**Kick-off: two-in-one robot and car building set**

We make building sets on our own lines and want a small robot set for children from four years. The same pieces must build either a toy robot or a sports car. Shops ask for a figure that a child can pose and then take apart, with nothing to charge.

What it has to do:
- Shoulders, elbows, hips and ankles move in more than one direction. The head turns, and fingers and thumbs bend. Every pose stays without locking.
- Each hand carries one loose building brick of 3 g with the arm held straight out.
- Four wheels that turn, in both builds.
- The robot stands 90 to 125 mm tall when upright with no arm raised, to suit the rest of our figures. It weighs no more than 80 g.
- It stands unaided on a surface tilted by 5 degrees.
- Limbs and wheels come off by hand at a pull of 10 to 30 N and go back on undamaged. No tools for building or dismantling.

What it must fit:
- Our standard grid: stud pitch 8.0 mm, studs 4.8 mm across and 1.7 mm high, layers 3.2 mm high and bricks 9.6 mm. Any piece must work with sets that children already own. Our lines hold the fits on this grid to ±0.01 mm.

Setting and rules:
- Indoor play, on tables and floors, with wet hands and some chewing.
- EN 71-1 and EN 71-3 for the stated age.

Business:
- 100,000 sets a year.
- Works cost of at most 4.00 euros a set, before the box. New tooling is the largest risk to that figure, so a shape that serves in several places, or in our other sets, is worth more than one that serves once.

Please come back with a layout for the robot first, and say plainly what remains open on the car.

---

**What a pose asks of the joints**

Friction has to carry every pose, so I start with torque. At the 80 g limit, a robot leaning 10 mm over one foot asks 0.080 x 9.81 x 10 = 7.8 N mm of that ankle. For an arm held straight out I allow 2.6 g for the upper arm at 12 mm, 3.5 g for the forearm at 38 mm and the 3 g brick at the fingertips, at 60.5 mm. That gives 346 g mm, or 3.4 N mm at the shoulder. A brick at a fingertip, 12.5 mm from its pivot, asks 0.003 x 9.81 x 12.5 = 0.4 N mm.

These are small torques. The harder demand is that a joint also comes apart at 10 to 30 N without taking its neighbours with it.

**Eight balls instead of sixteen hinges**

A pin hinge moves in one direction, so eight joints would need sixteen hinges and would still not twist. I use one ball joint at each shoulder, elbow, hip and ankle.

The ball is 5.9 mm across and stands on a 2.8 mm stem, its centre 4.1 mm off the side of a 1 x 2 plate. Two jaws on the end of another 1 x 2 plate hold it. Four pads at the jaws' corners are 0.08 mm tighter than the ball. They bear far from its centre and so brake about every axis. I estimate slip at 17 to 26 N mm, against the 7.8 needed, and pull-out at about 20 N. The ball swings about 80 degrees between the jaws but only 37 toward them, unless bricks meet first.

The ball is ABS. The jaws are acetal, because they stay bent for the life of the toy and must keep pressing.

A 1 x 2 plate lifts off its studs at about 16 N, which is less than the ball's pull-out. So I lay each joint plate flat along its limb, where a pull runs across the studs, and trap it between two layers. The inner socket plate of each upper arm is the exception: it is an outermost layer.

**No knees, because of the height**

Upright, the heights add up as follows:
- ankle ball above the floor: 19.9 mm
- leg, ball to ball: 32 mm
- hip ball to the underside of the shoulder covers: 36 mm
- top of the highest studs above that: 24.1 mm

The total is 112 mm. The feet are 31 mm across at their widest, so to stand side by side each leg leans out by about 15 degrees. That changes the height by less than 1 mm. A knee would make each leg two links. The shortest link with a 1 x 2 socket plate is 24 mm, so the leg would grow to 48 mm and the robot to 128 mm. That breaks the 125 mm limit, so the legs are single links.

The sole is 15.8 mm wide and up to 19.2 mm long. I estimate that the toy stands on slopes of up to 7 degrees.

**Turning the studs in the trunk**

If every stud pointed up, a hip socket would open sideways, and the chest would show the edges of its layers. Brackets solve both. The core is a 2 x 2 brick. Two brackets hang over its sides and turn the studs outward for hips and wheels. Two wide brackets turn them forward for chest and belly. Each flange is 1.6 mm thick, half a layer. If the child holds the waist, a pull on a leg presses its bracket down onto the core.

A 2 x 6 plate behind the neck ties both shoulders to the spine. Inverted slopes carry the front of each shoulder and narrow the trunk beneath it.

**Car pieces that the robot wears**

The car needs four wheels, four mudguards, an engine block and a windscreen. Leaving them over would waste material and disappoint the child. Two mudguards become shoulders and two become feet. The windscreen stands behind the head on two 1 x 1 bricks, and the engine block is the spine. Two wheels sit on the legs and two behind the waist.

Each wheel runs on a split 3.2 mm pin. Its two barbs measure 3.8 mm across and spring out behind a 3.4 mm hub bore. Their backs slope at 45 degrees, so the wheel comes off again, at an estimated 20 N. A fixed axle would not. The wheel plate is acetal for its springing prongs, the rim is ABS and the tyre is TPE.

**Hands and head**

Three fingers clip onto a 3.2 mm bar at 6.7 mm pitch, and a thumb clips onto a second bar. All eight digits are one acetal shape with a 3.12 mm bore. A digit slips at an estimated 3.5 N mm, well above the 0.4 needed.

A head on an ordinary 1.7 mm stud would have little hold against tipping off under its helmet. The neck post is therefore 5.8 mm high. Its 4.8 mm foot is gripped by four springs in the head's skirt, and the slimmer part above only guides.

**Eleven million mouldings a year**

100,000 sets of 111 pieces make 11.1 million pieces. Printing or machining cannot approach 4 euros a set at that number, so everything is injection moulded. ABS is the base material, being stiff and true to size. Acetal is kept for jaws, clips and wheel pins, and clear polycarbonate for the windscreen and the clear plates.

The cost aim also decides the shapes. 33 shapes make all 111 pieces, and none comes in a left and a right version. The clear 1 x 1 plate shares the plain one's shape but has its own mould. Colour goes into the melt, so there is no painting, which also helps with EN 71-3.

Moulding asks these things of the pieces:
- Walls are about 1.5 mm and roofs 1.1 mm, with a dimple under most studs against sink marks.
- Walls higher than one layer have 0.6 degrees of draft. The gripping lengths stay straight.
- Most gates sit in pits 0.3 mm deep or in nail notches, so that their scars do not hold two pieces apart.
- Brackets, rims and the helmet need side cores. The socket plate needs a split cavity, so that its jaws are free when they leave the ball-shaped core.

A socket is only 0.03 mm smaller than its stud, so these fits depend on the ±0.01 mm that our lines hold.

**Building it and taking it apart**

There are no bought mechanisms, cables or grease. The child builds in this order:
1. Stack the trunk from the core brick, with brackets, deck, spine and shoulders.
2. Add neck, windscreen and the front of chest and belly, then head and helmet.
3. Snap on the back wheels.
4. Build each leg with its wheel and foot, and snap it to its hip.
5. Build each arm with its forearm and digits, and snap it to its shoulder.

Tiles have a groove round the lower edge for a finger nail. Any lost piece can be replaced singly.

**Check against the brief**

- Joints in more than one direction, head and digits: met. Each ball turns about three axes, the tightest by 39 degrees. Ball travel is uneven, and there is no knee, waist or wrist.
- Poses that stay, with a 3 g brick: to be tested. By estimate a ball holds at least 17 N mm, against 7.8 at an ankle and 3.4 at a shoulder. Acetal relaxes, so joints left snapped for months must be tested too, and tightened if they slip. How well the fingers grip a brick is open too.
- Height 90 to 125 mm: met, 112 mm upright.
- Mass up to 80 g: about 69 g by estimate, to be weighed.
- 5 degree slope: about 7 by estimate, to be tested. The narrow feet leave little reserve, and a poor stance can use it up.
- Limbs and wheels off at 10 to 30 N: not met for a leg if the robot is held by its shoulders. Otherwise about 20 N by estimate, to be tested, along with repeated snapping. The waist hangs from the chest by only four studs, and a leg pulls on them from one side. The two nearest bear at least the whole pull and part at 16 N, so a child who holds the robot by its shoulders parts the trunk before the hip. Before release the trunk must be tied from waist to shoulders, so that the hip lets go first, and that hold is to be tested. The path of the tie has to be worked out: the hips sit in the front half of the trunk, so a strap up the back would leave the front studs to part, and in front the chest plates are in the way. The model still lacks this tie.
- No tools: met, as every join presses or snaps by hand.
- Standard grid: met in the nominal sizes. The grip is to be gauged for each colour.
- Four turning wheels: met on the robot, with 3.4 mm bores on 3.2 mm pins; open on the car.
- Car from the same pieces: open. The wheels, mudguards, engine block and windscreen are there, but the car is not laid out. Whether the 111 pieces suffice must be shown before tooling.
- EN 71-1 and EN 71-3: to be tested. The small pieces need the warning against use under 36 months.
- Wet hands and chewing: joint grip when wet and bitten edges are to be tested.
- 100,000 sets a year: the process suits it. Machine time is not planned.
- 4.00 euros: not costed. Moulds, material and machine time must be priced before any tool is ordered.

Three more weak spots stay open. The head lifts off at about 4 N: if the buyer wants 10 N there too, its springs must grip harder. The outer fingers can slide off the free ends of their bar, which need stops. The inner socket plate of an upper arm can be prised off, as nothing covers its outer side: it needs a cover there that is also tied to the layers behind it, since a plate pressed on it alone would come off with it.

design.py (build123d, millimetres) builds the pieces and their assembly, and ends with product, the parts list, where each made piece names the folder of its shop programs. Its other words: bodies: what moves as one, the first standing still; joins: how the copies of a body hold; joints: a tree, each at 0 in the pose drawn; flexible: thin and springy; stops: copies that meet at the end of a range; order: each copy with the way it comes from, and how far; show: about six seconds of the product at work; yearly: how many are made in a year; spec: the ratings, loads, sizes and flows of such a product; drives: what moves each axis; tools: tool points with their payload. Part 1 of 2:

FILE: design.py
"""Brick-built toy robot: 111 moulded pieces on the 8 mm stud grid, posed by hand at eight friction ball joints.

The same pieces are built either as a robot or as a car. This is the robot, which wears the car's windscreen behind its head.
"""

import math
from collections import defaultdict
from functools import cache

from build123d import *


# ---- The stud system. Studs, sockets and tubes mate with any standard 8 mm building brick.
PITCH = 8.0
PLATE = 3.2
BRICK = 3 * PLATE
PLAY = 0.1  # off each outer side
STUD = 4.8
# Studs, sockets, balls, seats, bars and clips are moulded to +-0.01, as building bricks are: the steel is tuned on samples, and each colour is gauged.
GRIP = 0.03  # by which a socket is smaller than its stud: a 1 x 2 plate parts at 16 N, a 2 x 4 at about 35 N
SOCKET = STUD - GRIP  # the circle that the walls leave for a stud
STUD_HIGH = 1.7
STUD_LEAD = 0.3
WALL = (PITCH - SOCKET) / 2 - PLAY
ROOF = 1.1
ROOM = PLATE - ROOF
TUBE_BORE = STUD - GRIP / 3  # a tube is stiffer than a wall, and so grips by less, inside and out
TUBE = PITCH * math.sqrt(2) - STUD + GRIP / 2  # across the four flats that the studs touch
TUBE_ROUND = 6.7
PIN = PITCH - SOCKET
PIN_BORE, PIN_RIB = 1.3, 1.6
DIMPLE, DIMPLE_END, DIMPLE_DEEP = 3.0, 2.6, 1.5  # under each stud, against sink marks
EDGE = 0.15
DRAFT = 0.6  # on walls higher than a plate, which are square on the product
LEAN = math.tan(math.radians(DRAFT))
MID = PLATE / 2  # balls, bars and pins stand at half a plate's height
OUT = PITCH / 2  # and half a pitch beyond its side

# ---- Gates tear off below the surface: in a pit, mostly on one stud, or in a nail notch at the lower edge
PIT, PIT_DEEP = 2.2, 0.3
NOTCH_WIDE, NOTCH_HIGH, NOTCH_DEEP = 3.0, 0.6, 0.4  # on tiles it runs all round as a groove

# ---- Slopes, panels and brackets
SLOPE_LIP, SLOPE_HIGH = 2.0, 2 * PLATE
SLOPE_SKIN = 1.0
SLOPE_LEVEL = 3.0  # a curved slope runs level so far from its high end, which leaves room for the stud below
INVERTED_LIP = 2.2
SLOTS, SLOT_BAR, GRILLE_ROOM = 4, 1.0, 1.9
PANEL_WALL = 1.4
FLANGE, FLANGE_CORNER = PLATE / 2, 1.0
SCREEN_HIGH, SCREEN_WALL, SCREEN_LIP = 4 * PLATE, 1.2, 6.5
SCREEN_GATE = (PITCH, 1.5 * PITCH, SCREEN_HIGH + STUD_HIGH)
ARCH_R, ARCH_INNER_R, ARCH_DROP = 16.3, 12.7, 4.3  # the arch's centre lies ARCH_DROP under its base
ARCH_OUT, ARCH_LEAN, ARCH_NOSE, ARCH_BULGE = 3.3, 0.15, 0.9, 4.0

# ---- Ball joint, bar and clip: the small tow ball and the 3.2 mm bar of the brick system
BALL, STEM = 5.9, 2.8
BALL_CORE = 1.8
PINCH = 0.08  # by which a ball or bar is larger than the jaws that hold it: 0.06 to 0.10 as moulded
SEAT = BALL - PINCH
SEAT_RELIEF = 3.4  # the middle of each jaw is clear of the ball, so that it bears far out and brakes about every axis
JAW_HIGH, JAW_TIP, JAW_EDGE = 5.8, 1.7, 0.4
JAW_GAP, JAW_ROOT, JAW_LEAN = 4.3, 2.9, 15  # the slot for the stem: its width, its depth behind the ball's centre, and its flare
JAW_FLARE = [(0.5, JAW_GAP / 2), (1.0, 2.7), (JAW_TIP, 3.2)]  # from the ball's centre: it leaves a mouth of 5.5, and room for the stem
BAR = 3.2
LUG_R, LUG_ROOT_LONG, LUG_ROOT_WIDE = 2.9, 3.0, 5.3
FINGER_PITCH = 6.7
CLIP_THICK, CLIP_WIDE, CLIP_BACK, CLIP_TIP = 3.5, 6.3, 3.1, 2.6
CLIP_MOUTH, CLIP_FLARE, CLIP_LAND = 2.9, 3.5, 0.3
RELIEF_AT, RELIEF_LONG, RELIEF_WIDE, RELIEF_TURN = (0.7, 1.25), 2.5, 1.9, -25  # a round hollow behind each lip makes the jaw a tapered spring
CLIP_CORNER, CLIP_NOSE, CLIP_PLAY = 0.6, 0.5, 0.15
CLIP_GATE = 2.4  # from the bar to the gate, on the clip's back
ROD, ROD_REACH, ROD_END = 3.2, 12.5, 0.6

# ---- Wheel
COLLAR, COLLAR_LONG, COLLAR_EDGE = 6.0, 1.6, 0.6
AXLE, AXLE_SLIT, AXLE_SOLID = 3.2, 0.6, 0.8
BARB, BARB_LAND, BARB_LEAD, BARB_TIP = 0.3, 0.2, 1.0, 2.2
HUB, HUB_LONG, HUB_PLAY = 5.8, 4.4, 0.2
RIM, RIM_WIDE, RIM_HOLLOW, RIM_WEB = 11.0, 10.8, 8.2, 1.2
RIM_RIBS, RIB_HIGH, RIB_WIDE, RIB_LONG = 4, 0.6, 0.9, 5.4
BEAD, BEAD_WIDE = 10.0, 2.4
TYRE, TYRE_CAMBER, TYRE_SHOULDER, TREAD_DEEP = 20.0, 0.1, 1.3, 1.4
BLOCKS, BLOCK_WIDE = 15, 1.5
TYRE_GATE = 7.1  # radius of the gate's pit in the side wall
TYRE_STRETCH = 0.4  # by which the tyre's bore is smaller than the rim

# ---- Head
HEAD, HEAD_HIGH, HEAD_PLAY = 7.0, 7.6, 0.3
NECK_SLITS, NECK_SLIT, NECK_SLIT_HIGH, NECK_SLIT_ROUND = 4, 1.6, 3.2, 0.7
NECK_PINCH = 0.06  # by which the post is larger than the head's springs: a pull of 4 N lifts the head off
POST_HIGH, POST_PLAY, POST_CORE = 5.8, 0.06, 2.4
HEAD_FLATS = 6.6  # across the flats in which the slits lie
HELMET_CORNER = 1.5  # of the square socket, whose four sides touch the stud
HELMET_R, HELMET_HIGH, HELMET_SKIN = 4.8, 11.8, 1.3
EAR_OUT, EAR_LONG, EAR_HIGH = 6.4, 5.0, 5.2
EAR_STEP = 1.2  # under each ear, for the gate
FIN_THICK, FIN_OUT, FIN_LOW, FIN_HIGH, FIN_ROOT, FIN_TOP, FIN_ROUND = 1.1, 5.9, 4.2, 13.3, 3.6, 1.4, 0.4
FIN_FOOT = 10.0  # so high a fin is one with the shell, with no slit between them
TEMPLE, TEMPLE_LONG = [(3.2, 6.6), (5.3, 6.6), (5.3, 11.9), (3.2, 9.9)], 1.6  # the gusset between dome and fin
CREST = [(1.1, 7.7), (2.4, 9.0), (2.3, 10.6), (1.7, 14.0)]  # half its outline, from the front
CREST_FRONT, CREST_BACK, CREST_RAKE = 5.8, 2.5, 1.2
GROOVES, GROOVE_PITCH, GROOVE_FIRST = 5, 1.1, 8.9
GROOVE_LONG, GROOVE_WIDE, GROOVE_DEEP, GROOVE_FLANK = 2.3, 0.8, 0.3, 40
EYE, EYE_FLOOR = [(0.5, 5.3), (2.8, 4.6), (4.2, 5.4), (4.2, 6.3), (0.5, 6.2)], 1.5
BROW_LOW, BROW_HIGH, BROW_OUT, BROW_UNDER = 6.4, 8.0, 0.5, 0.2
BROW_WING = [(1.2, 7.0), (5.2, 7.0), (5.2, 10.2)]  # the brow rises from the crest to each temple
MASK_HALF, MASK_HIGH, MASK_NOSE = 2.7, 4.4, 5.7
CHEEK, CHEEK_FRONT = [(2.9, -1), (5.0, -1), (5.0, 4.2), (3.8, 3.6), (2.9, 2.2)], 4.3  # cut off level with the lower rim
FACE_DRAFT = 2

# ---- Pose: yaw about z, roll about y, pitch about x. Trunk, legs and feet against the floor, arms against the link before.
RIGHT, LEFT = -1, 1  # the robot's own sides, as the sign of x
TRUNK_YAW, TRUNK_PITCH = 0, -9
LEG_POSE = {RIGHT: (-2, 19, 2), LEFT: (29, -27, 15)}
FOOT_YAW = {RIGHT: 4, LEFT: 15}
SHOULDER_POSE = {RIGHT: (34, -26, 15), LEFT: (-22, 6, 35)}
ELBOW_POSE = {RIGHT: (80, -14, 1), LEFT: (-58, -6, 4)}
FINGER_CURL = {RIGHT: (52, 47, 46), LEFT: (81, 73, 66)}
THUMB_CURL = {RIGHT: 53, LEFT: 49}

# ---- Ranges. Every joint is set by hand and stays by friction.
# A ball slips at 17 to 26 N mm, by its axis, and pulls out at about 20 N; a digit slips at 3.5 N mm and the neck at 10.
# The acetal jaws and clips stay at 17 MPa while they hold, and under 50 MPa while they snap. A wheel pulls off at about 20 N.
# Weight asks 8 N mm at most of a hip or ankle, 3 of a shoulder with a brick in the hand, and 0.4 of a digit.
# On its narrow feet the toy stands on a slope of up to 7 degrees.
FINGER_SWING, THUMB_SWING = (-117, 107), (-108, 116)  # curl from straight, between the back of the hand and the palm
PAYLOAD = 0.003
# A ball twists all round and swings about 80 degrees each way between its jaws and 37 toward them, unless one brick meets another first.
BALL_RANGE = {
    "right hip": {"tilt": [-16, 49], "lean": [-56, 19], "turn": [-180, 180]},
    "right ankle": {"tilt": [-19, 39], "lean": [-83, 37], "turn": [-180, 180]},
    "left hip": {"tilt": [-62, 20], "lean": [-1, 73], "turn": [-180, 153]},
    "left ankle": {"tilt": [-43, 12], "lean": [-81, 13], "turn": [-180, 180]},
    "right shoulder": {"tilt": [-19, 50], "lean": [-43, 17], "turn": [-73, 43]},
    "right elbow": {"tilt": [-180, 41], "lean": [0, 136], "turn": [-180, 180]},
    "left shoulder": {"tilt": [-44, 19], "lean": [0, 39], "turn": [-72, 32]},
    "left elbow": {"tilt": [-20, 137], "lean": [-38, 37], "turn": [-180, 180]},
}
BALL_AFTER = {"left hip": {"lean": 30}, "left shoulder": {"lean": 15}, "right elbow": {"lean": 50}, "left elbow": {"tilt": 55}}

ON_BASE = (Align.CENTER, Align.CENTER, Align.MIN)


def span(studs):
    """Outside length of a piece that covers so many studs."""
    return studs * PITCH - 2 * PLAY


# ---- Features that the pieces share


@cache
def stud():
    with BuildPart() as part:
        Cylinder(STUD / 2, STUD_HIGH, align=ON_BASE)
        chamfer(part.edges().sort_by(Axis.Z)[-1], STUD_LEAD)
    return part.part


def gate_stud(nx, ny, high=PLATE):
    """The top of the corner stud that takes the gate."""
    return (-(nx - 1) * PITCH / 2, (ny - 1) * PITCH / 2, high + STUD_HIGH)


def pit(at, facing=(0, 0, 1)):
    """Room for the scar of a pin gate, at that point of a face."""
    with BuildPart() as part:
        with Locations(Plane(at, z_dir=facing)):
            Cylinder(PIT / 2, 2 * PIT_DEEP)
    return part.part


def notch(x, y):
    """Room for a finger nail and the scar of an edge gate, at the middle of a side's lower edge."""
    with BuildPart() as part:
        with Locations((x, y)):
            Box(NOTCH_WIDE, 2 * NOTCH_DEEP, NOTCH_HIGH, rotation=(0, 0, 90 if x else 0), align=ON_BASE)
    return part.part


@cache
def blank(nx, ny, high):
    """The solid outside of a piece, with draft if it is higher than a plate."""
    with BuildPart() as part:
        with BuildSketch():
            Rectangle(span(nx), span(ny))
        extrude(amount=high, taper=DRAFT if high > PLATE else 0)
    return part.part


@cache
def room(nx, ny, deep=ROOM, dimples=False):
    """The hollow underside, less its tubes or pins. It is straight where it grips the studs, and has draft above."""
    with BuildPart() as part:
        with BuildSketch():
            Rectangle(span(nx) - 2 * WALL, span(ny) - 2 * WALL)
        extrude(amount=ROOM)
        if deep > ROOM:
            extrude(part.faces().sort_by(Axis.Z)[-1], amount=deep - ROOM, taper=DRAFT)
        if nx > 1:
            with BuildPart(mode=Mode.PRIVATE) as tube:
                with BuildSketch():
                    if ny > 1:
                        Circle(TUBE_ROUND / 2)
                        Rectangle(TUBE, TUBE, rotation=45, mode=Mode.INTERSECT)
                    else:
                        Circle(PIN / 2)
                extrude(amount=ROOM)
                if deep > ROOM:
                    extrude(tube.faces().sort_by(Axis.Z)[-1], amount=deep - ROOM, taper=-DRAFT)
                    if ny > 1:
                        with Locations((0, 0, ROOM)):
                            Cone(TUBE_BORE / 2, TUBE_BORE / 2 - (deep - ROOM) * LEAN, deep - ROOM, align=ON_BASE, mode=Mode.SUBTRACT)
                    else:  # a rib ties a tall pin to the walls
                        with BuildSketch(Plane.XY.offset(deep)):
                            Rectangle(PIN_RIB, PITCH)
                        extrude(amount=-deep, taper=DRAFT)
                Cylinder((TUBE_BORE if ny > 1 else PIN_BORE) / 2, ROOM, align=ON_BASE, mode=Mode.SUBTRACT)
            with GridLocations(PITCH, PITCH, nx - 1, max(ny - 1, 1)):
                add(tube.part, mode=Mode.SUBTRACT)
        if dimples:
            with Locations((0, 0, deep)), GridLocations(PITCH, PITCH, nx, ny):
                Cone(DIMPLE / 2, DIMPLE_END / 2, DIMPLE_DEEP, align=ON_BASE)
    return part.part


@cache
def block(nx, ny, high=PLATE, studs=True, gated=True):
    """A plain plate or brick: length along x, origin in the middle of its underside."""
    with BuildPart() as part:
        add(blank(nx, ny, high))
        chamfer(part.edges(), EDGE)
        if studs:
            with Locations((0, 0, high)), GridLocations(PITCH, PITCH, nx, ny):
                add(stud())
            if gated:
                add(pit(gate_stud(nx, ny, high)), mode=Mode.SUBTRACT)
        add(room(nx, ny, high - ROOF if high > PLATE else ROOM, studs), mode=Mode.SUBTRACT)
    return part.part


@cache
def tile(nx):
    """A plate without studs, one stud wide. A finger nail lifts it by the groove round its lower edge."""
    with BuildPart() as part:
        add(block(nx, 1, studs=False))
        with BuildSketch():
            Rectangle(nx * PITCH, PITCH)
            Rectangle(span(nx) - 2 * NOTCH_DEEP, span(1) - 2 * NOTCH_DEEP, mode=Mode.SUBTRACT)
        extrude(amount=NOTCH_HIGH, mode=Mode.SUBTRACT)
    return part.part


def ramp(nx, under=0.0):
    """Side outline of a straight slope that rises toward +x, lowered by under."""
    half = span(nx) / 2
    with BuildSketch(Plane.XZ) as side:
        Polygon((-half, 0), (half, 0), (half, SLOPE_HIGH - under), (-half, SLOPE_LIP - under), align=None)
    return side.sketch


def bow(under=0.0):
    """Side outline of a curved slope two studs long, level at its high end, lowered by under."""
    half, run, rise = span(2) / 2, span(2) - SLOPE_LEVEL, SLOPE_HIGH - SLOPE_LIP
    radius = (run**2 + rise**2) / (2 * rise)
    with BuildSketch(Plane.XZ) as side:
        with Locations((half - SLOPE_LEVEL, SLOPE_HIGH - radius)):
            Circle(radius - under)
            Rectangle(PITCH, radius - under, align=(Align.MIN, Align.MIN))
        Rectangle(span(2), BRICK, align=(Align.CENTER, Align.MIN), mode=Mode.INTERSECT)
    return side.sketch


def curved_slope(ny):
    """Its low row stands on one layer, and its high row on the next."""
    with BuildPart() as part:
        add(blank(2, ny, BRICK))
        extrude(bow(), amount=ny * PITCH, both=True, mode=Mode.INTERSECT)
        with BuildSketch(Plane.XZ):
            Polygon((-PLAY - PLATE * LEAN, 0), (PITCH, 0), (PITCH, PLATE), (-PLAY, PLATE), align=None)
        extrude(amount=ny * PITCH, both=True, mode=Mode.SUBTRACT)
        step = part.edges().filter_by_position(Axis.X, -3 * PLAY, PLAY).filter_by_position(Axis.Z, -PLAY, PLATE + PLAY)
        chamfer([edge for edge in part.edges() if edge not in step], EDGE)
        with BuildPart(mode=Mode.SUBTRACT):
            with Locations((-PITCH / 2, 0, 0), (PITCH / 2, 0, PLATE)):
                add(room(ny, 1, SLOPE_HIGH), rotation=(0, 0, 90))
            with Locations((-PLAY, 0, PLATE)):  # one wall between the rows, against sink marks
                Box(WALL + 3 * PLAY, span(ny) - 2 * WALL, ROOM, align=(Align.MIN, Align.CENTER, Align.MIN))
            extrude(bow(SLOPE_SKIN), amount=ny * PITCH, both=True, mode=Mode.INTERSECT)
        add(notch(-span(2) / 2, 0), mode=Mode.SUBTRACT)
    return part.part


def bracket(nx, way):
    """A 1 x 2 plate with a flange of nx x 2 studs on its +y side, which runs up (way 1) or down (way -1)."""
    root, face, high = (0 if way > 0 else PLATE), PITCH / 2 + FLANGE, 2 * PITCH - PLAY
    with BuildPart() as part:
        add(block(2, 1, gated=way < 0))
        if way > 0:
            add(notch(0, -span(1) / 2), mode=Mode.SUBTRACT)
        with BuildPart():
            with BuildSketch(Plane.XZ.offset(-face)):
                with Locations((0, root + way * high / 2)):
                    RectangleRounded(span(nx), high, FLANGE_CORNER)
                with Locations((0, MID)):
                    Rectangle(span(2), PLATE)
            extrude(amount=FLANGE)
            with BuildSketch(Plane.YZ):
                Polygon((face - FLANGE, root), (face, root), (face, root + way * high), (face - FLANGE + high * LEAN, root + way * high), align=None)
            extrude(amount=nx * PITCH, both=True, mode=Mode.INTERSECT)
        with Locations((0, PITCH / 2, 0)):
            Box(span(2), WALL / 2, PLATE, align=ON_BASE)
        with Locations(Plane((0, face, root + way * PITCH), x_dir=(1, 0, 0), z_dir=(0, 1, 0))), GridLocations(PITCH, PITCH, nx, 2):
            add(stud())
    return part.part


def lug(side):
    """Outline of a round lug that carries a bar, off the plate's side at x = side."""
    with BuildSketch() as outline:
        with Locations((side + PLAY + OUT, MID)):
            Circle(LUG_R)
        root = [(side - WALL / 2, MID - EDGE), (side, MID - EDGE), (side + LUG_ROOT_LONG, LUG_ROOT_WIDE / 2)]
        Polygon(*[(x, MID - z) for x, z in root], *[(x, MID + z) for x, z in root[::-1]], align=None)
    return outline.sketch


def bar(length):
    with BuildPart() as part:
        Cylinder(BAR / 2, length)
        chamfer(part.edges().filter_by(GeomType.CIRCLE), STUD_LEAD)
    return part.part


# ---- Plates, bricks and tiles


def make_plate_1x1():
    return block(1, 1)


def make_plate_1x2():
    return block(2, 1)


def make_plate_1x4():
    return block(4, 1)


def make_plate_2x2():
    return block(2, 2)


def make_plate_2x3():
    return block(3, 2)


def make_plate_2x4():
    return block(4, 2)


def make_plate_2x6():
    return block(6, 2)


def make_block_2x2():
    return block(2, 2, 2 * PLATE)


def make_brick_1x1():
    return block(1, 1, BRICK)


def make_brick_2x2():
    return block(2, 2, BRICK)


def make_tile_1x2():
    return tile(2)


def make_tile_1x3():
    return tile(3)


@cache
def make_neck_plate():
    """The head's springs grip the foot of its post, and the pilot above keeps the head from being tipped off."""
    pilot, top = (STUD - NECK_PINCH - POST_PLAY) / 2, PLATE + POST_HIGH
    tip = pilot - (POST_HIGH - ROOM) * LEAN
    with BuildPart() as part:
        add(block(2, 2, studs=False))
        with BuildSketch(Plane.XZ.shift_origin((0, 0, PLATE))):
            Polygon(
                (0, 0), (STUD / 2, 0), (STUD / 2, STUD_HIGH - STUD_LEAD), (pilot, STUD_HIGH), (pilot, ROOM),
                (tip, POST_HIGH - STUD_LEAD), (tip - STUD_LEAD, POST_HIGH), (0, POST_HIGH),
                align=None,
            )
        revolve(axis=Axis.Z)
        with BuildSketch(Plane.XY.offset(ROOM)):
            Circle(POST_CORE / 2)
        extrude(amount=top - WALL - ROOM, taper=DRAFT, mode=Mode.SUBTRACT)
        add(pit((0, 0, top)), mode=Mode.SUBTRACT)
    return part.part


# ---- Slopes, panels, brackets and arches


@cache
def make_slope_1x1():
    with BuildPart() as part:
        add(blank(1, 1, BRICK))
        extrude(ramp(1), amount=PITCH, both=True, mode=Mode.INTERSECT)
        chamfer(part.edges(), EDGE)
        with BuildPart(mode=Mode.SUBTRACT):
            add(room(1, 1, SLOPE_HIGH))
            extrude(ramp(1, SLOPE_SKIN), amount=PITCH, both=True, mode=Mode.INTERSECT)
        add(notch(span(1) / 2, 0), mode=Mode.SUBTRACT)
    return part.part


@cache
def make_curved_slope():
    return curved_slope(1)


@cache
def make_hand_shell():
    return curved_slope(2)


@cache
def make_grille():
    inside = span(2) - 2 * WALL
    pitch = (inside + SLOT_BAR) / SLOTS
    with BuildPart() as part:
        add(blank(2, 1, BRICK))
        extrude(ramp(2), amount=PITCH, both=True, mode=Mode.INTERSECT)
        chamfer(part.edges(), EDGE)
        Box(inside, SOCKET, GRILLE_ROOM, align=ON_BASE, mode=Mode.SUBTRACT)
        with BuildPart(mode=Mode.PRIVATE) as slot:
            with BuildSketch(Plane.XY.offset(SLOPE_HIGH)):
                Rectangle(pitch - SLOT_BAR, SOCKET)
            extrude(amount=GRILLE_ROOM - SLOPE_HIGH, taper=DRAFT)
        with GridLocations(pitch, PITCH, SLOTS, 1):
            add(slot.part, mode=Mode.SUBTRACT)
        add(notch(0, -span(1) / 2), mode=Mode.SUBTRACT)
    return part.part


@cache
def make_inverted_slope():
    """Stands on its -x stud and overhangs toward +x. The overhang is cored from below."""
    half = span(2) / 2
    with BuildPart() as part:
        add(blank(2, 1, BRICK))
        with BuildSketch(Plane.XZ):
            Polygon((-half, 0), (-PLAY, 0), (half, BRICK - INVERTED_LIP), (half, BRICK), (-half, BRICK), align=None)
        extrude(amount=PITCH, both=True, mode=Mode.INTERSECT)
        chamfer(part.edges(), EDGE)
        with Locations((0, 0, BRICK)), GridLocations(PITCH, PITCH, 2, 1):
            add(stud())
        add(pit(gate_stud(2, 1, BRICK)), mode=Mode.SUBTRACT)
        with Locations((-PITCH / 2, 0, 0)):
            add(room(1, 1, BRICK - ROOF, True), mode=Mode.SUBTRACT)
        with BuildSketch():
            with Locations((-PLAY, 0)):
                Rectangle(half + PLAY - WALL, SOCKET, align=(Align.MIN, Align.CENTER))
        extrude(amount=BRICK - ROOF, taper=DRAFT, mode=Mode.SUBTRACT)
        with Locations((PITCH / 2, 0, BRICK - ROOF)):
            Cone(DIMPLE / 2, DIMPLE_END / 2, DIMPLE_DEEP, align=ON_BASE, mode=Mode.SUBTRACT)
    return part.part


@cache
def make_corner_panel():
    """A tile with walls on its +x and +y sides."""
    with BuildPart() as part:
        add(blank(1, 1, BRICK))
        with BuildSketch(Plane.XY.offset(BRICK)):
            with Locations((span(1) / 2 - PANEL_WALL, span(1) / 2 - PANEL_WALL)):
                Rectangle(PITCH, PITCH, align=(Align.MAX, Align.MAX))
        extrude(amount=PLATE - BRICK, taper=DRAFT, mode=Mode.SUBTRACT)
        chamfer(part.edges().group_by(Axis.Z)[-1] + part.edges().group_by(Axis.Z)[0], EDGE)
        add(room(1, 1), mode=Mode.SUBTRACT)
        add(notch(span(1) / 2, 0), mode=Mode.SUBTRACT)
    return part.part


def screen_side(under=0.0):
    """Side outline of the windscreen, which rises toward +x, lowered by a wall of that thickness."""
    half, top = span(3) / 2, PITCH / 2 + PLAY
    drop = under * math.hypot(1, (SCREEN_HIGH - PLATE) / (half + top))
    with BuildSketch(Plane.XZ) as side:
        Polygon((-half, 0), (2 * half, 0), (2 * half, SCREEN_HIGH - under), (top + (drop - under) * (half + top) / (SCREEN_HIGH - PLATE), SCREEN_HIGH - under), (-half, PLATE - drop), align=None)
    return side.sketch


@cache
def screen_room():
    """What lies between the windscreen's cheeks, behind its foot and under its glass and lips."""
    with BuildPart() as part:
        with BuildSketch():
            with Locations((-PITCH / 2 - PLAY, 0)):
                Rectangle(span(3), span(4) - 2 * SCREEN_WALL, align=(Align.MIN, Align.CENTER))
        extrude(amount=SCREEN_HIGH, taper=DRAFT)
        extrude(screen_side(SCREEN_WALL), amount=2 * PITCH, both=True, mode=Mode.INTERSECT)
    return part.part


@cache
def make_windscreen():
    """A raked glass on a foot of four sockets at -x, between two cheeks. Each cheek ends in a lip with a stud."""
    with BuildPart() as part:
        add(blank(3, 4, SCREEN_HIGH))
        extrude(screen_side(), amount=2 * PITCH, both=True, mode=Mode.INTERSECT)
        add(screen_room(), mode=Mode.SUBTRACT)
        with BuildPart(mode=Mode.SUBTRACT):
            with Locations((-PITCH, 0, 0)):
                add(room(4, 1, BRICK), rotation=(0, 0, 90))
                with GridLocations(PITCH, PITCH, 1, 3):  # the pins are cored up to the glass, against sink marks
                    Cylinder(PIN_BORE / 2, BRICK, align=ON_BASE)
            extrude(screen_side(SCREEN_WALL), amount=2 * PITCH, both=True, mode=Mode.INTERSECT)
        with Locations((PITCH / 2 + SCREEN_WALL / 2, 0, BRICK)):
            Box(PITCH, span(4) - 2 * SCREEN_LIP, BRICK, align=(Align.MIN, Align.CENTER, Align.MIN), mode=Mode.SUBTRACT)
        with Locations((PITCH, 0, SCREEN_HIGH)), GridLocations(PITCH, 3 * PITCH, 1, 2):
            add(stud())
            with Locations((0, 0, -SCREEN_WALL)):
                Cone(DIMPLE / 2, DIMPLE_END / 2, DIMPLE_DEEP, align=ON_BASE, mode=Mode.SUBTRACT)
        add(pit(SCREEN_GATE), mode=Mode.SUBTRACT)
    return part.part


@cache
def make_bracket():
    return bracket(2, -1)


@cache
def make_wide_bracket():
    return bracket(4, 1)


@cache
def make_arch():
    """The car's mudguard: a brick row at -x, a plate that overhangs toward +x, and a round arch beyond it, clear of the grid."""
    side = span(2) / 2
    axis = Axis((0, 0, -ARCH_DROP), (1, 0, 0))
    with BuildPart() as part:
        add(blank(2, 2, BRICK))
        with BuildSketch(Plane.XZ):
            Polygon((-PLAY - 2 * PLATE * LEAN, 0), (PITCH, 0), (PITCH, 2 * PLATE), (-PLAY, 2 * PLATE), align=None)
        extrude(amount=PITCH, both=True, mode=Mode.SUBTRACT)
        chamfer(part.edges().group_by(Axis.Z)[-1], EDGE)
        with BuildPart():
            with BuildSketch(Plane.XZ.shift_origin(axis.position)):
                with BuildLine():
                    rim = Polyline((PITCH + ARCH_LEAN, ARCH_R), (PITCH, ARCH_INNER_R), (side + ARCH_OUT, ARCH_INNER_R), (side + ARCH_OUT, ARCH_INNER_R + ARCH_NOSE))
                    RadiusArc(rim @ 1, rim @ 0, -ARCH_BULGE)
                make_face()
            revolve(axis=axis)
            split(bisect_by=Plane.XY)
        with BuildSketch(Plane.YZ.offset(PITCH)):  # the plate runs on into the arch
            with Locations((0, 2 * PLATE)):
                Rectangle(span(2) - 2 * EDGE, PLATE, align=(Align.CENTER, Align.MIN))
            with Locations((0, -ARCH_DROP)):
                Circle(ARCH_INNER_R, mode=Mode.SUBTRACT)
        extrude(amount=WALL / 3, both=True)
        with Locations((0, 0, BRICK)), GridLocations(PITCH, PITCH, 2, 2):
            add(stud())
        with Locations((-PITCH / 2, 0, 0)):
            add(room(2, 1, BRICK - ROOF, True), rotation=(0, 0, 90), mode=Mode.SUBTRACT)
        with Locations((PITCH / 2, 0, 2 * PLATE)):
            add(room(2, 1, ROOM, True), rotation=(0, 0, 90), mode=Mode.SUBTRACT)
        add(notch(-side, 0), mode=Mode.SUBTRACT)
    return part.part


# ---- Joint pieces


@cache
def make_ball_plate():
    with BuildPart() as part:
        add(block(2, 1))
        with BuildSketch(Plane.XZ.offset(-PITCH)):
            with Locations((0, MID)):
                Circle(STEM / 2)
        extrude(amount=OUT + WALL / 2)
        with Locations((0, PITCH, MID)):
            Sphere(BALL / 2, rotation=(90, 0, 0))
        with BuildSketch(Plane((0, PITCH, MID - BALL / 2))):  # cored from below
            Circle(BALL_CORE / 2)
        extrude(amount=BALL - WALL, taper=DRAFT, mode=Mode.SUBTRACT)
    return part.part


@cache
def seat():
    """The room for a ball, about its centre. It fits the ball, but for four pads on the +x side, at the jaws' corners, which press."""
    with BuildPart() as part:
        Sphere(BALL / 2, rotation=(0, 90, 0))
        with BuildSketch(Plane.XZ):
            Rectangle(BALL, BALL, align=(Align.MIN, Align.CENTER))
            Circle(SEAT_RELIEF / 2, mode=Mode.SUBTRACT)
        extrude(amount=BALL, both=True, mode=Mode.SUBTRACT)
        Sphere(SEAT / 2, rotation=(0, 90, 0))
    return part.part


@cache
def make_socket_plate():
    """Two jaws on the +x end. The ball spreads them on its way in, and they keep pressing it back into its seat."""
    centre, long = PITCH + OUT, OUT + JAW_TIP
    window = math.sqrt(BALL**2 - JAW_GAP**2) / 2 + PLAY
    with BuildPart() as part:
        with Locations((PITCH + long / 2, 0, MID)):
            Box(long, span(1), JAW_HIGH)
        chamfer(part.edges(), JAW_EDGE)
        add(block(2, 1, gated=False))
        add(pit((-span(2) / 2, 0, MID), (-1, 0, 0)), mode=Mode.SUBTRACT)
        with BuildSketch(Plane.YZ.offset(PITCH)) as root:  # the plate runs on into the jaws without a notch
            with Locations((0, MID)):
                Rectangle(span(1), PLATE)
            chamfer(root.vertices(), EDGE)
        extrude(amount=WALL / 3, both=True)
        with BuildPart(mode=Mode.SUBTRACT) as slot:
            with BuildSketch(Plane((centre - JAW_ROOT + PITCH / 2, 0, MID))):
                SlotOverall(PITCH, JAW_GAP)
            extrude(amount=window, both=True)
            for face in slot.faces().filter_by(Axis.Z):
                extrude(face, amount=MID, taper=-JAW_LEAN)
        with BuildSketch(Plane((centre, 0, MID))):
            Polygon(*[(x, -y) for x, y in JAW_FLARE], *JAW_FLARE[::-1], align=None)
        extrude(amount=JAW_HIGH, both=True, mode=Mode.SUBTRACT)
        with Locations((centre, 0, MID)):
            add(seat(), mode=Mode.SUBTRACT)
    return part.part


@cache
def make_finger_plate():
    """A bar with free ends along the +y side. Its two posts part the three fingers."""
    post = FINGER_PITCH - CLIP_THICK - 2 * CLIP_PLAY
    with BuildPart() as part:
        add(block(2, 1))
        for side in (RIGHT, LEFT):
            extrude(Plane.YZ.offset(side * FINGER_PITCH / 2) * lug(span(1) / 2), amount=post / 2, both=True)
        with Locations((0, PITCH, MID)):
            add(bar(2 * FINGER_PITCH + CLIP_THICK), rotation=(0, 90, 0))
    return part.part


@cache
def make_thumb_plate():
    """A bar between two lugs across the +x end."""
    inner, outer = CLIP_THICK / 2 + CLIP_PLAY, span(1) / 2 - EDGE
    reach = (inner + outer) / 2
    with BuildPart() as part:
        add(block(2, 1))
        for side in (RIGHT, LEFT):
            extrude(Plane.XZ.offset(side * reach) * lug(span(2) / 2), amount=(outer - inner) / 2, both=True)
        with Locations((PITCH + OUT, 0, MID)):
            Cylinder(BAR / 2, 2 * reach, rotation=(90, 0, 0))
    return part.part


@cache
def make_digit():
    """Finger or thumb: a clip round the z axis, open toward -x, and a rod along +x. Two lips and a pad touch the bar."""
    bore, side = (BAR - PINCH) / 2, CLIP_WIDE / 2
    throat = math.sqrt(bore**2 - (CLIP_MOUTH / 2) ** 2)
    with BuildPart() as part:
        with BuildSketch():
            with BuildLine():
                back = Polyline((CLIP_BACK, 0), (CLIP_BACK, side - CLIP_CORNER), (CLIP_BACK - CLIP_CORNER, side), (CLIP_NOSE, side))
                tip = Polyline((-CLIP_TIP, CLIP_FLARE / 2 + CLIP_NOSE), (-CLIP_TIP, CLIP_FLARE / 2), (-throat - CLIP_LAND, CLIP_MOUTH / 2), (0, CLIP_MOUTH / 2))
                TangentArc(back @ 1, tip @ 0, tangent=(-1, 0))
                mirror(about=Plane.XZ)
                Line(tip @ 1, (0, -CLIP_MOUTH / 2))
            make_face()
        extrude(amount=CLIP_THICK / 2, both=True)
        chamfer(part.edges().group_by(Axis.Z)[0] + part.edges().group_by(Axis.Z)[-1], EDGE)
        with BuildSketch(Plane.YZ.offset(CLIP_BACK - CLIP_CORNER)):
            Circle(ROD / 2)
        extrude(amount=ROD_REACH - CLIP_BACK + CLIP_CORNER)
        fillet(part.edges().sort_by(Axis.X)[-1], ROD_END)
        with BuildSketch():
            with Locations(RELIEF_AT):
                SlotOverall(RELIEF_LONG, RELIEF_WIDE, rotation=RELIEF_TURN)
            mirror(about=Plane.XZ)
            Circle(bore)
        extrude(amount=CLIP_THICK, both=True, mode=Mode.SUBTRACT)
        with Locations((CLIP_GATE, 0, CLIP_THICK / 2)):
            Box(PIT, PIT / 2, 2 * EDGE, mode=Mode.SUBTRACT)  # the gate's recess
    return part.part


# ---- Wheel

WHEEL_SEAT = span(2) / 2 + COLLAR_LONG + HUB_PLAY / 2  # from the middle of a wheel plate to its rim's inner face


@cache
def make_wheel_plate():
    """A split pin on the +x side. Its barb closes through the hub and springs out behind it. The barb's back slopes at 45 degrees, so the wheel pulls off again."""
    side = span(2) / 2
    shoulder = side + COLLAR_LONG
    barb = shoulder + HUB_LONG + HUB_PLAY / 2 + BARB
    with BuildPart() as part:
        with BuildSketch(Plane.XY.offset(MID)):
            Polygon(
                (side - WALL / 2, 0), (barb, 0), (barb, AXLE / 2), (shoulder, AXLE / 2), (shoulder, COLLAR / 2 - COLLAR_EDGE),
                (side + PLAY + COLLAR_EDGE, COLLAR / 2), (side + PLAY, COLLAR / 2), (side + PLAY, STEM / 2), (side - WALL / 2, STEM / 2),
                align=None,
            )
        revolve(axis=Axis((0, 0, MID), (1, 0, 0)))
        for prong in (RIGHT, LEFT):  # pressed together, the two barbs make one circle of the pin's size
            with Locations(Plane((barb, prong * BARB, MID), x_dir=(0, prong, 0), z_dir=(1, 0, 0))):
                Cone(AXLE / 2 - BARB - PLAY, AXLE / 2, BARB + PLAY, align=(Align.CENTER, Align.CENTER, Align.MAX))
                Cylinder(AXLE / 2, BARB_LAND, align=ON_BASE)
                with Locations((0, 0, BARB_LAND)):
                    Cone(AXLE / 2, BARB_TIP / 2, BARB_LEAD, align=ON_BASE)
        with BuildSketch(Plane.XY.offset(MID)):
            with Locations((shoulder + AXLE_SOLID + PITCH / 2, 0)):
                SlotOverall(PITCH, AXLE_SLIT)
        extrude(amount=COLLAR / 2, both=True, mode=Mode.SUBTRACT)
        add(block(2, 2))
        with Locations((PITCH, 0, MID)):
            Box(WALL, COLLAR, PLATE - 2 * EDGE)
    return part.part


@cache
def make_rim():
    """Axis z, inner face on z = 0. A hub for the pin, a deep ribbed hollow outside, and a groove for the tyre's bead."""
    bore, hollow, web = (AXLE + HUB_PLAY) / 2, RIM_HOLLOW / 2, HUB_LONG - RIM_WEB
    bead = (RIM_WIDE - BEAD_WIDE) / 2
    floor = hollow - 2 * (RIM_WIDE - HUB_LONG) * LEAN
    with BuildPart() as part:
        with BuildSketch(Plane.XZ):
            Polygon(
                (bore + STUD_LEAD, 0), (HUB / 2, 0), (HUB / 2 + web * LEAN, web), (hollow - web * LEAN, web), (hollow, 0), (RIM / 2 - STUD_LEAD, 0), (RIM / 2, STUD_LEAD),
                (RIM / 2, bead), (BEAD / 2, bead), (BEAD / 2, bead + BEAD_WIDE), (RIM / 2, bead + BEAD_WIDE), (RIM / 2, RIM_WIDE - STUD_LEAD), (RIM / 2 - STUD_LEAD, RIM_WIDE),
                (hollow + STUD_LEAD, RIM_WIDE), (hollow, RIM_WIDE - STUD_LEAD), (floor, HUB_LONG), (bore, HUB_LONG), (bore, STUD_LEAD),
                align=None,
            )
        revolve(axis=Axis.Z)
        with BuildSketch(Plane.XY.offset(HUB_LONG)):
            with PolarLocations(hollow, RIM_RIBS):
                Rectangle(2 * RIB_HIGH, RIB_WIDE)
        extrude(amount=RIB_LONG, taper=DRAFT)
    return part.part


@cache
def make_tyre():
    """Axis z, middle on z = 0. Two staggered rows of blocks; a bead inside holds it on the rim."""
    half, bore, crown = RIM_WIDE / 2, (RIM - TYRE_STRETCH) / 2, TYRE / 2
    bead = BEAD_WIDE / 2 - PLAY
    with BuildPart() as part:
        with BuildSketch(Plane.XZ):
            wall = [(BEAD / 2, bead), (bore, bead), (bore + half * LEAN, half - STUD_LEAD), (bore + STUD_LEAD, half), (crown - TYRE_SHOULDER, half), (crown - TYRE_CAMBER, half - TYRE_SHOULDER)]
            Polygon(*[(r, -z) for r, z in wall], (crown, 0), *wall[::-1], align=None)
        revolve(axis=Axis.Z)
        for way, start in ((1, 0), (-1, 180 / BLOCKS)):
            with BuildPart(mode=Mode.SUBTRACT):
                with BuildSketch(Plane.XY.offset(way * half)):
                    Circle(crown + TREAD_DEEP)
                    Circle(crown - TREAD_DEEP, mode=Mode.SUBTRACT)
                    with PolarLocations(crown - TREAD_DEEP / 2, BLOCKS, start):
                        Rectangle(2 * TREAD_DEEP, BLOCK_WIDE, mode=Mode.SUBTRACT)
                extrude(amount=-way * half)
        add(pit((TYRE_GATE, 0, half)), mode=Mode.SUBTRACT)
    return part.part


# ---- Head


@cache
def head_outside(high=HEAD_HIGH):
    with BuildPart() as part:
        Cone(HEAD / 2, HEAD / 2 - high * LEAN, high, align=ON_BASE)
        with BuildSketch():
            Rectangle(HEAD_FLATS, HEAD_FLATS, rotation=180 / NECK_SLITS)
        extrude(amount=high, taper=DRAFT, mode=Mode.INTERSECT)
    return part.part


@cache
def make_head():
    """The figure head that wears the helmet. Its skirt is slit into four springs, so that it turns lightly on its post."""
    deep, bore = HEAD_HIGH - ROOF, (STUD - NECK_PINCH) / 2
    with BuildPart() as part:
        add(head_outside())
        with BuildSketch(Plane.XZ):
            Polygon((0, 0), (bore, 0), (bore, ROOM), (bore - deep * LEAN, deep), (0, deep), align=None)
        revolve(axis=Axis.Z, mode=Mode.SUBTRACT)
        with BuildPart(mode=Mode.PRIVATE) as slit:
            with BuildSketch():
                Rectangle(SOCKET, NECK_SLIT)
            extrude(amount=NECK_SLIT_HIGH, taper=DRAFT)
            fillet(slit.edges().group_by(Axis.Z)[-1].filter_by(Axis.X), NECK_SLIT_ROUND)
        with PolarLocations(HEAD / 2, NECK_SLITS, 180 / NECK_SLITS):
            add(slit.part, mode=Mode.SUBTRACT)
        with Locations((0, 0, HEAD_HIGH)):
            add(stud())
        add(pit(gate_stud(1, 1, HEAD_HIGH)), mode=Mode.SUBTRACT)
        with Locations((0, 0, deep)):
            Cone(DIMPLE / 2, DIMPLE_END / 2, DIMPLE_DEEP, align=ON_BASE, mode=Mode.SUBTRACT)
    return part.part


@cache
def helmet_room():
    """Room for the inner head, with a square socket for its stud."""
    wide = (HEAD + HEAD_PLAY) / 2
    with BuildPart() as part:
        with BuildSketch(Plane.XZ):
            Polygon((0, HEAD_HIGH), (wide, HEAD_HIGH), (wide, HEAD_HIGH + STUD_HIGH - STUD_LEAD), (0, HELMET_HIGH - HELMET_SKIN), align=None)
        revolve(axis=Axis.Z)
        with BuildSketch():
            RectangleRounded(SOCKET, SOCKET, HELMET_CORNER)
        extrude(amount=HELMET_HIGH, mode=Mode.INTERSECT)
        Cone(wide, wide - HEAD_HIGH * LEAN, HEAD_HIGH, align=ON_BASE)
    return part.part


@cache
def make_helmet():
    """Faces -y."""
    brow, low, top = HELMET_R + BROW_OUT, CREST[0][1], CREST[-1][1]
    rake = Plane((0, -CREST_FRONT, low), x_dir=(1, 0, 0), z_dir=(0, low - top, CREST_RAKE))
    with BuildPart() as part:
        with BuildSketch(Plane.XZ):
            with BuildLine():
                wall = Polyline((0, HELMET_HIGH), (0, 0), (HELMET_R, 0), (HELMET_R, BROW_LOW), (brow, BROW_LOW + BROW_UNDER), (brow, BROW_HIGH - BROW_OUT), (HELMET_R - PLAY, BROW_HIGH))
                TangentArc(wall @ 0, wall @ 1, tangent=(1, 0))
            make_face()
        revolve(axis=Axis.Z)
        with BuildPart() as crest:
            with BuildSketch(Plane.XZ) as outline:
                Polygon(*CREST, *[(-x, z) for x, z in CREST[::-1]], align=None)
            extrude(amount=CREST_FRONT, taper=FACE_DRAFT)
            extrude(outline.sketch, amount=-CREST_BACK, taper=FACE_DRAFT)
            split(bisect_by=rake, keep=Keep.BOTTOM)
            with BuildSketch(rake):
                with Locations([(0, GROOVE_FIRST - low + k * GROOVE_PITCH) for k in range(GROOVES)]):
                    Rectangle(GROOVE_LONG, GROOVE_WIDE)
            extrude(amount=-GROOVE_DEEP, taper=GROOVE_FLANK, mode=Mode.SUBTRACT)
        with BuildSketch():
            Polygon((-MASK_HALF, -HEAD / 2), (0, -MASK_NOSE), (MASK_HALF, -HEAD / 2), (0, 0), align=None)
        extrude(amount=MASK_HIGH)
        with BuildPart() as side:
            with Locations((EAR_OUT, 0, 0)):
                Box(EAR_OUT - HEAD / 2, EAR_LONG, EAR_HIGH, align=(Align.MAX, Align.CENTER, Align.MIN))
            chamfer(side.faces().sort_by(Axis.X)[-1].edges().group_by(Axis.Z)[1] + side.faces().sort_by(Axis.Z)[-1].edges(), JAW_EDGE)
            with Locations((EAR_OUT, 0, 0)):
                Box(2 * NOTCH_DEEP, EAR_LONG, EAR_STEP, align=ON_BASE, mode=Mode.SUBTRACT)
            with BuildSketch(Plane.YZ.offset(FIN_OUT)) as fin:
                Polygon((-FIN_ROOT / 2, FIN_LOW), (FIN_ROOT / 2, FIN_LOW), (FIN_TOP / 2, FIN_HIGH), (-FIN_TOP / 2, FIN_HIGH), align=None)
            extrude(amount=-FIN_THICK)
            fillet(side.edges().group_by(Axis.Z)[-1].filter_by(Axis.Y), FIN_ROUND)
            with BuildPart():
                extrude(fin.sketch, amount=HEAD / 2 - FIN_OUT)
                split(bisect_by=Plane.XY.offset(FIN_FOOT), keep=Keep.BOTTOM)
            with BuildSketch(Plane.XZ):
                Polygon(*TEMPLE, align=None)
            extrude(amount=TEMPLE_LONG / 2, both=True)
            with BuildPart():
                with BuildSketch(Plane.XZ):
                    Polygon(*BROW_WING, align=None)
                extrude(amount=HELMET_R, taper=FACE_DRAFT)
                Cylinder(HELMET_R + PLAY, HELMET_HIGH, align=ON_BASE, mode=Mode.INTERSECT)
            with BuildSketch(Plane.XZ):
                Polygon(*CHEEK, align=None)
            extrude(amount=CHEEK_FRONT, taper=FACE_DRAFT)
            split(bisect_by=Plane.XY)
            mirror(about=Plane.YZ)
        with BuildSketch(Plane.XZ.offset(EYE_FLOOR)):
            Polygon(*EYE, align=None)
            mirror(about=Plane.YZ)
        extrude(amount=HELMET_R, mode=Mode.SUBTRACT)
        add(helmet_room(), mode=Mode.SUBTRACT)
    return part.part


# ---- The links and their pose

YELLOW, BLACK, GREY = "#ffa826 plastic", "#1b1b1d plastic", "#aaaaad plastic"
PIECES = {  # name: mould, material, finish
    "Plate 1x1": ("plate_1x1", "ABS", YELLOW),
    "Plate 1x2": ("plate_1x2", "ABS", YELLOW),
    "Plate 1x4": ("plate_1x4", "ABS", YELLOW),
    "Plate 2x2": ("plate_2x2", "ABS", YELLOW),
    "Plate 2x3": ("plate_2x3", "ABS", YELLOW),
    "Plate 2x4": ("plate_2x4", "ABS", YELLOW),
    "Plate 2x6": ("plate_2x6", "ABS", YELLOW),
    "Block 2x2": ("block_2x2", "ABS", YELLOW),
    "Black block": ("block_2x2", "ABS", BLACK),
    "Brick 1x1": ("brick_1x1", "ABS", YELLOW),
    "Brick 2x2": ("brick_2x2", "ABS", YELLOW),
    "Tile 1x2": ("tile_1x2", "ABS", YELLOW),
    "Red tile": ("tile_1x2", "ABS", "#f80c0c plastic"),
    "Tile 1x3": ("tile_1x3", "ABS", YELLOW),
    "Neck plate": ("neck_plate", "ABS", YELLOW),
    "Slope 1x1": ("slope_1x1", "ABS", YELLOW),
    "Curved slope": ("curved_slope", "ABS", YELLOW),
    "Black curved slope": ("curved_slope", "ABS", BLACK),
    "Hand shell": ("hand_shell", "ABS", YELLOW),
    "Grille": ("grille", "ABS", BLACK),
    "Inverted slope": ("inverted_slope", "ABS", YELLOW),
    "Corner panel": ("corner_panel", "ABS", YELLOW),
    "Clear plate": ("clear_plate", "PC", "clear #f4a48c plastic"),
    "Windscreen": ("windscreen", "PC", "clear pink plastic"),
    "Bracket": ("bracket", "ABS", YELLOW),
    "Wide bracket": ("wide_bracket", "ABS", YELLOW),
    "Arch": ("arch", "ABS", YELLOW),
    "Ball plate": ("ball_plate", "ABS", YELLOW),
    "Socket plate": ("socket_plate", "acetal (POM)", YELLOW),
    "Finger plate": ("finger_plate", "ABS", YELLOW),
    "Thumb plate": ("thumb_plate", "ABS", YELLOW),
    "Digit": ("digit", "acetal (POM)", GREY),
    "Wheel plate": ("wheel_plate", "acetal (POM)", BLACK),
    "Rim": ("rim", "ABS", GREY),
    "Tyre": ("tyre", "TPE", "black rubber"),
    "Head": ("head", "ABS", "#9a8a1c plastic"),
    "Helmet": ("helmet", "ABS", "#58585b plastic"),
}
SIDES = {RIGHT: "right", LEFT: "left"}
HIP = (PITCH + FLANGE + MID, -PITCH / 2, -4 * PITCH - OUT)  # in the trunk, whose origin lies between the shoulders, under the arches
SHOULDER = (3 * PITCH + OUT, 0, MID)
LEG_LONG, ARM_LONG = 3 * PITCH + 2 * OUT, 2 * PITCH + 2 * OUT
ANKLE_HIGH = OUT + 2 * PITCH - PLAY
STUDS_FORWARD = Rot(X=90)


def turned(yaw=0, roll=0, pitch=0):
    return Rot(Z=yaw) * Rot(Y=roll) * Rot(X=pitch)


def at(x, y, z, turn=0):
    return Pos(x, y, z) * Rot(Z=turn)


def ankle_offset(side):
    return (turned(*LEG_POSE[side]) * Pos(-side * PITCH / 2, 0, -LEG_LONG)).position


# Both soles lie on the floor, so the legs decide how high the trunk stands and how far it rolls.
TRUNK_ROLL = math.degrees(math.asin((ankle_offset(LEFT).Z - ankle_offset(RIGHT).Z) / (2 * HIP[0])))
TRUNK_TURN = turned(TRUNK_YAW, TRUNK_ROLL, TRUNK_PITCH)
TRUNK = Pos(0, 0, ANKLE_HIGH - ankle_offset(LEFT).Z - (TRUNK_TURN * Pos(HIP)).position.Z) * TRUNK_TURN

PLACES, BODIES, STEPS = defaultdict(list), defaultdict(list), defaultdict(list)
JOINS, JOINTS, STOPS, TOOLS, DIGITS = [], [], [], [], {}


def way(place, axis="z", sign=1):
    """One of a place's own axes, as a direction in the product."""
    return list(getattr(Plane(place), axis + "_dir") * sign)


def put(link, piece, place, *pressed, sign=1, how="press"):
    """Adds a copy to a link. It is pressed on the copies named, along its own studs (from below if sign is -1)."""
    PLACES[piece].append(place)
    copy = f"{piece}-{len(PLACES[piece])}"
    BODIES[link].append(copy)
    JOINS.extend([copy, other, how] for other in pressed)
    STEPS[link].append({"put": [copy], "from": way(place, "z", sign), "travel": 25} if pressed else {"put": [copy]})
    return copy


def snap_on(link, onto, direction):
    """The link is built aside and then pushed on as a whole."""
    STEPS[onto] += [{"group": link, "steps": STEPS[link]}, {"put": ["@" + link], "from": direction, "travel": 25}]


def wheel(link, name, plate, place):
    hub = place * Pos(WHEEL_SEAT, 0, MID) * Rot(Y=90)
    rim = put(name, "Rim", hub)
    put(name, "Tyre", hub * Pos(0, 0, RIM_WIDE / 2), rim, how="snap")  # stretched over the rim until its bead drops into the groove
    snap_on(name, link, way(hub))
    JOINS.append([rim, plate, "snap"])
    JOINTS.append({"name": name, "type": "hinge", "on": link, "moves": name, "at": list(hub.position), "axis": way(hub)})


def ball_joint(name, on, moves, socket, ball, centre, **more):
    JOINS.append([socket, ball, "snap"])
    JOINTS.append({"name": name, "type": "ball", "on": on, "moves": moves, "at": list(centre.position), "axis": way(centre), "range": BALL_RANGE[name], "holds_by": [socket, ball], **more})
    if name in BALL_AFTER:
        JOINTS[-1]["after"] = {f"{name}.{axis}": angle for axis, angle in BALL_AFTER[name].items()}


def digit(link, name, plate, place, curl, swing, stops, free_end=0):
    """A clip on a bar. An outer finger can also be pulled off over the bar's free end, which lies along its z axis (1) or against it (-1)."""
    clip, sense = place * Rot(Z=-curl), free_end or 1
    copy = put(name, "Digit", clip)
    STEPS[link].append({"put": [copy], "from": way(clip, "x"), "travel": 15})
    JOINS.append([copy, plate, "snap"])
    turn = sorted(sense * (curl - end) for end in swing)
    kind = {"type": "turn-slide", "range": {"slide": [0, CLIP_THICK + 2 * STUD_LEAD], "turn": turn}, "comes_out": True} if free_end else {"type": "hinge", "range": turn}
    JOINTS.append({"name": name, "on": link, "moves": name, "at": list(clip.position), "axis": way(clip, "z", sense), "holds_by": [copy, plate], **kind})
    axis = name + ".turn" if free_end else name
    STOPS.extend({"joint": axis, "at": sense * (curl - end), "between": [copy, stop]} for end, stop in zip(swing, stops))
    DIGITS[axis] = curl, sense

def trunk():
    """The core has its studs up; brackets turn them forward for chest and waist, and sideways for hips and wheels."""
    link, row, waist, ribs = "trunk", PITCH / 2, -4 * PITCH, -2 * PITCH
    core = put(link, "Brick 2x2", TRUNK * at(0, 0, waist + PLATE))
    belt = put(link, "Wide bracket", TRUNK * at(0, -row, waist, 180), core, sign=-1)
    put(link, "Block 2x2", TRUNK * at(0, 0, waist - 2 * PLATE), belt, sign=-1)
    flanks = {s: put(link, "Bracket", TRUNK * at(s * row, 0, ribs - PLATE, -s * 90), core) for s in SIDES}
    breast = put(link, "Wide bracket", TRUNK * at(0, -row, ribs, 180), *flanks.values())
    back = put(link, "Plate 1x4", TRUNK * at(0, row, ribs), *flanks.values())
    deck = put(link, "Plate 2x4", TRUNK * at(0, 0, ribs + PLATE), breast, back)
    spine = put(link, "Black block", TRUNK * at(0, 0, -BRICK), deck)  # the engine on the car's bonnet
    throat = put(link, "Plate 1x2", TRUNK * at(0, -row, -PLATE), spine)
    yoke = put(link, "Plate 2x6", TRUNK * at(0, PITCH, -PLATE), spine)  # ties both shoulders to the spine
    hips, shoulders, wheels = {}, {}, {}
    for s in SIDES:
        flank = TRUNK * Plane((s * (PITCH + FLANGE), 0, waist + PITCH), x_dir=(0, 1, 0), z_dir=(s, 0, 0)).location
        hips[s] = put(link, "Socket plate", flank * at(-row, 0, 0, -s * 90), flanks[s])
        spacer = put(link, "Plate 1x2", flank * at(row, 0, 0, 90), flanks[s])
        wheels[s] = put(link, "Wheel plate", flank * at(0, 0, PLATE), hips[s], spacer), flank * at(0, 0, PLATE)
        outward = TRUNK * at(s * 2 * PITCH, 0, 0, 90 - s * 90)
        slope = put(link, "Inverted slope", outward * at(0, -s * row, -BRICK), deck)
        shoulders[s] = put(link, "Ball plate", outward * at(row, 0, 0, -90), slope, yoke)
        spacer = put(link, "Plate 1x2", outward * at(row, 0, PLATE, 90), shoulders[s])
        put(link, "Arch", outward, slope, yoke, spacer)
    collar = put(link, "Plate 2x3", TRUNK * at(0, row, 0, 90), throat, yoke)
    neck = put(link, "Neck plate", TRUNK * at(0, 0, PLATE), collar)
    posts = [put(link, "Brick 1x1", TRUNK * at(s * 3 * row, 3 * row, 0), yoke) for s in SIDES]
    put(link, "Windscreen", TRUNK * at(0, 5 * row, BRICK, 90), *posts)

    front = TRUNK * Pos(0, -PITCH - FLANGE, 0) * STUDS_FORWARD
    chest = put(link, "Plate 2x4", front * at(0, -PITCH, 0), breast)
    low = put(link, "Plate 1x4", front * at(0, -3 * row, PLATE), chest)
    high = put(link, "Plate 1x2", front * at(0, -row, PLATE), chest)
    for s in SIDES:
        put(link, "Red tile", front * at(s * row, -PITCH, 2 * PLATE, 90), low, high)
        put(link, "Curved slope", front * at(s * 3 * row, -PITCH, PLATE, -90), chest, low)
        put(link, "Corner panel", front * at(s * row, -5 * row, 0, s * 45 - 135), belt)
        put(link, "Clear plate", front * at(s * 3 * row, -5 * row, 0), belt)
    riser = put(link, "Plate 1x2", front * at(0, waist + row, 0), belt)
    put(link, "Tile 1x2", front * at(0, waist + row, PLATE), riser)

    crown = TRUNK * at(0, 0, 2 * PLATE)
    head = put("head", "Head", crown)
    put("head", "Helmet", crown, head)
    snap_on("head", link, way(crown))
    JOINTS.append({"name": "neck", "type": "turn-slide", "on": link, "moves": "head", "at": list(crown.position), "axis": way(crown), "range": {"slide": [0, POST_HIGH + 1]}, "comes_out": True, "holds_by": [head, neck]})
    for s, side in SIDES.items():
        wheel(link, f"{side} back wheel", *wheels[s])
    return hips, shoulders


def leg(s, hip_socket):
    """Three rows and four layers, studs forward; the ankle's socket lies in the inner column."""
    side, row = SIDES[s], PITCH / 2
    link = f"{side} leg"
    hip = Pos((TRUNK * Pos(s * HIP[0], *HIP[1:])).position) * turned(*LEG_POSE[s])
    grid = hip * STUDS_FORWARD * Pos(0, 0, -MID)
    back = put(link, "Plate 2x3", grid * at(0, -2 * PITCH, -PLATE, 90))
    ball = put(link, "Ball plate", grid * at(0, -PITCH, 0), back)
    socket = put(link, "Socket plate", grid * at(-s * row, -5 * row, 0, -90), back)
    spacer = put(link, "Plate 1x2", grid * at(s * row, -5 * row, 0, 90), back)
    thigh = put(link, "Plate 1x2", grid * at(0, -PITCH, PLATE, 90 + s * 90), ball)
    axle = grid * at(0, -5 * row, PLATE, 90 - s * 90)
    shin = put(link, "Wheel plate", axle, socket, spacer)
    riser = put(link, "Plate 1x1", grid * at(s * row, -2 * PITCH, 2 * PLATE), shin)
    put(link, "Black curved slope", grid * at(s * row, -3 * row, 2 * PLATE, -90), thigh, riser)
    put(link, "Slope 1x1", grid * at(-s * row, -2 * PITCH, 2 * PLATE, -90), shin)
    ball_joint(f"{side} hip", "trunk", link, hip_socket, ball, hip, lifted=True)
    wheel(link, f"{side} leg wheel", shin, axle)
    foot(s, socket, Pos(hip.position + ankle_offset(s)) * turned(FOOT_YAW[s]))
    snap_on(f"{side} foot", link, way(hip, "z", -1))
    snap_on(link, "trunk", way(TRUNK, "z", -1))


def foot(s, ankle_socket, ankle):
    """An arch with its studs forward. Both feet are built alike, with the high ends of grille and toe toward +x."""
    side = SIDES[s]
    link, grid = f"{side} foot", ankle * STUDS_FORWARD * Pos(0, -OUT - PITCH, -MID)
    row = PITCH / 2
    heel = put(link, "Plate 2x2", grid * at(0, 0, -PLATE))
    ball = put(link, "Ball plate", grid * at(0, row, 0), heel)
    spacer = put(link, "Plate 1x2", grid * at(0, row, PLATE), ball)
    arch = put(link, "Arch", grid * at(0, 0, 0, 90), heel, spacer)
    put(link, "Grille", grid * at(0, row, BRICK), arch)
    riser = put(link, "Plate 1x1", grid * at(row, -row, BRICK), arch)
    put(link, "Curved slope", grid * at(0, -row, BRICK), arch, riser)
    ball_joint(f"{side} ankle", f"{side} leg", link, ankle_socket, ball, ankle, lifted=True)


def arm_grid(joint, s):
    """Along the arm in x, with the studs toward the back of the arm."""
    return joint * Plane((0, -MID, 0), x_dir=(s, 0, 0), z_dir=(0, 1, 0)).location


def upper_arm(s, shoulder_ball):
    """Two socket plates back to back under a tile. Only the left arm carries a bracket, whose flange hangs down."""
    side = SIDES[s]
    link = f"{side} upper arm"
    shoulder = TRUNK * Pos(s * SHOULDER[0], *SHOULDER[1:]) * turned(*SHOULDER_POSE[s])
    grid = arm_grid(shoulder, s) * Pos(ARM_LONG / 2, 0, 0)
    inner = put(link, "Socket plate", grid * at(0, 0, 0, 180))
    outer = put(link, "Socket plate", grid * at(0, 0, PLATE), inner)
    cap = put(link, "Bracket" if s == LEFT else "Plate 1x2", grid * at(0, 0, 2 * PLATE), outer)
    put(link, "Tile 1x3", grid * at(-PITCH / 2, 0, 3 * PLATE), cap)
    ball_joint(f"{side} shoulder", "trunk", link, inner, shoulder_ball, shoulder * Rot(Y=s * 90))
    forearm(s, outer, shoulder * Pos(s * ARM_LONG, PLATE, 0) * turned(*ELBOW_POSE[s]))
    snap_on(f"{side} forearm", link, way(grid, "x"))
    snap_on(link, "trunk", way(grid, "x"))


def forearm(s, elbow_socket, elbow):
    side = SIDES[s]
    link, grid = f"{side} forearm", arm_grid(elbow, s) * Pos(ARM_LONG / 2, 0, 0)
    row = PITCH / 2
    palm = put(link, "Plate 2x2", grid * at(0, 0, -PLATE))
    ball = put(link, "Ball plate", grid * at(-row, 0, 0, 90), palm)
    thumb_place, finger_place = grid * at(row, 0, 0, -s * 90), grid * at(row, 0, PLATE, -90)
    thumb = put(link, "Thumb plate", thumb_place, palm)
    knuckles = put(link, "Finger plate", finger_place, thumb)
    shell = put(link, "Hand shell", grid * at(0, 0, PLATE), ball, knuckles)
    ball_joint(f"{side} elbow", f"{side} upper arm", link, elbow_socket, ball, elbow * Rot(Y=s * 90))
    digit(link, f"{side} thumb", thumb, thumb_place * Pos(PITCH + OUT, 0, MID) * Rot(X=90), THUMB_CURL[s], THUMB_SWING, (shell, palm))
    for k, curl in enumerate(FINGER_CURL[s]):
        seat = s * (1 - k)
        digit(link, f"{side} finger {k + 1}", knuckles, finger_place * Pos(seat * FINGER_PITCH, PITCH, MID) * Rot(Z=90) * Rot(X=90), curl, FINGER_SWING, (shell, palm), seat)
    TOOLS.append({"on": knuckles, "at": list((finger_place * Pos(0, PITCH, MID)).position), "payload_kg": PAYLOAD})


def hands(curl):
    """All eight digits at one curl."""
    return {axis: sense * (posed - curl) for axis, (posed, sense) in DIGITS.items()}


def wheels(angle):
    return {f"{side} {which} wheel": angle for side in SIDES.values() for which in ("back", "leg")}


hip_sockets, shoulder_balls = trunk()
for each in SIDES:
    leg(each, hip_sockets[each])
for each in SIDES:
    upper_arm(each, shoulder_balls[each])

if __name__ == "__main__":
    assembly = Compound(children=[
        *[place * make_plate_1x1() for place in PLACES["Plate 1x1"]],  # Plate 1x1
        *[place * make_plate_1x2() for place in PLACES["Plate 1x2"]],  # Plate 1x2
        *[place * make_plate_1x4() for place in PLACES["Plate 1x4"]],  # Plate 1x4
        *[place * make_plate_2x2() for place in PLACES["Plate 2x2"]],  # Plate 2x2
        *[place * make_plate_2x3() for place in PLACES["Plate 2x3"]],  # Plate 2x3
        *[place * make_plate_2x4() for place in PLACES["Plate 2x4"]],  # Plate 2x4
        *[place * make_plate_2x6() for place in PLACES["Plate 2x6"]],  # Plate 2x6
        *[place * make_block_2x2() for place in PLACES["Block 2x2"]],  # Block 2x2
        *[place * make_block_2x2() for place in PLACES["Black block"]],  # Black block
        *[place * make_brick_1x1() for place in PLACES["Brick 1x1"]],  # Brick 1x1
        *[place * make_brick_2x2() for place in PLACES["Brick 2x2"]],  # Brick 2x2
        *[place * make_tile_1x2() for place in PLACES["Tile 1x2"]],  # Tile 1x2
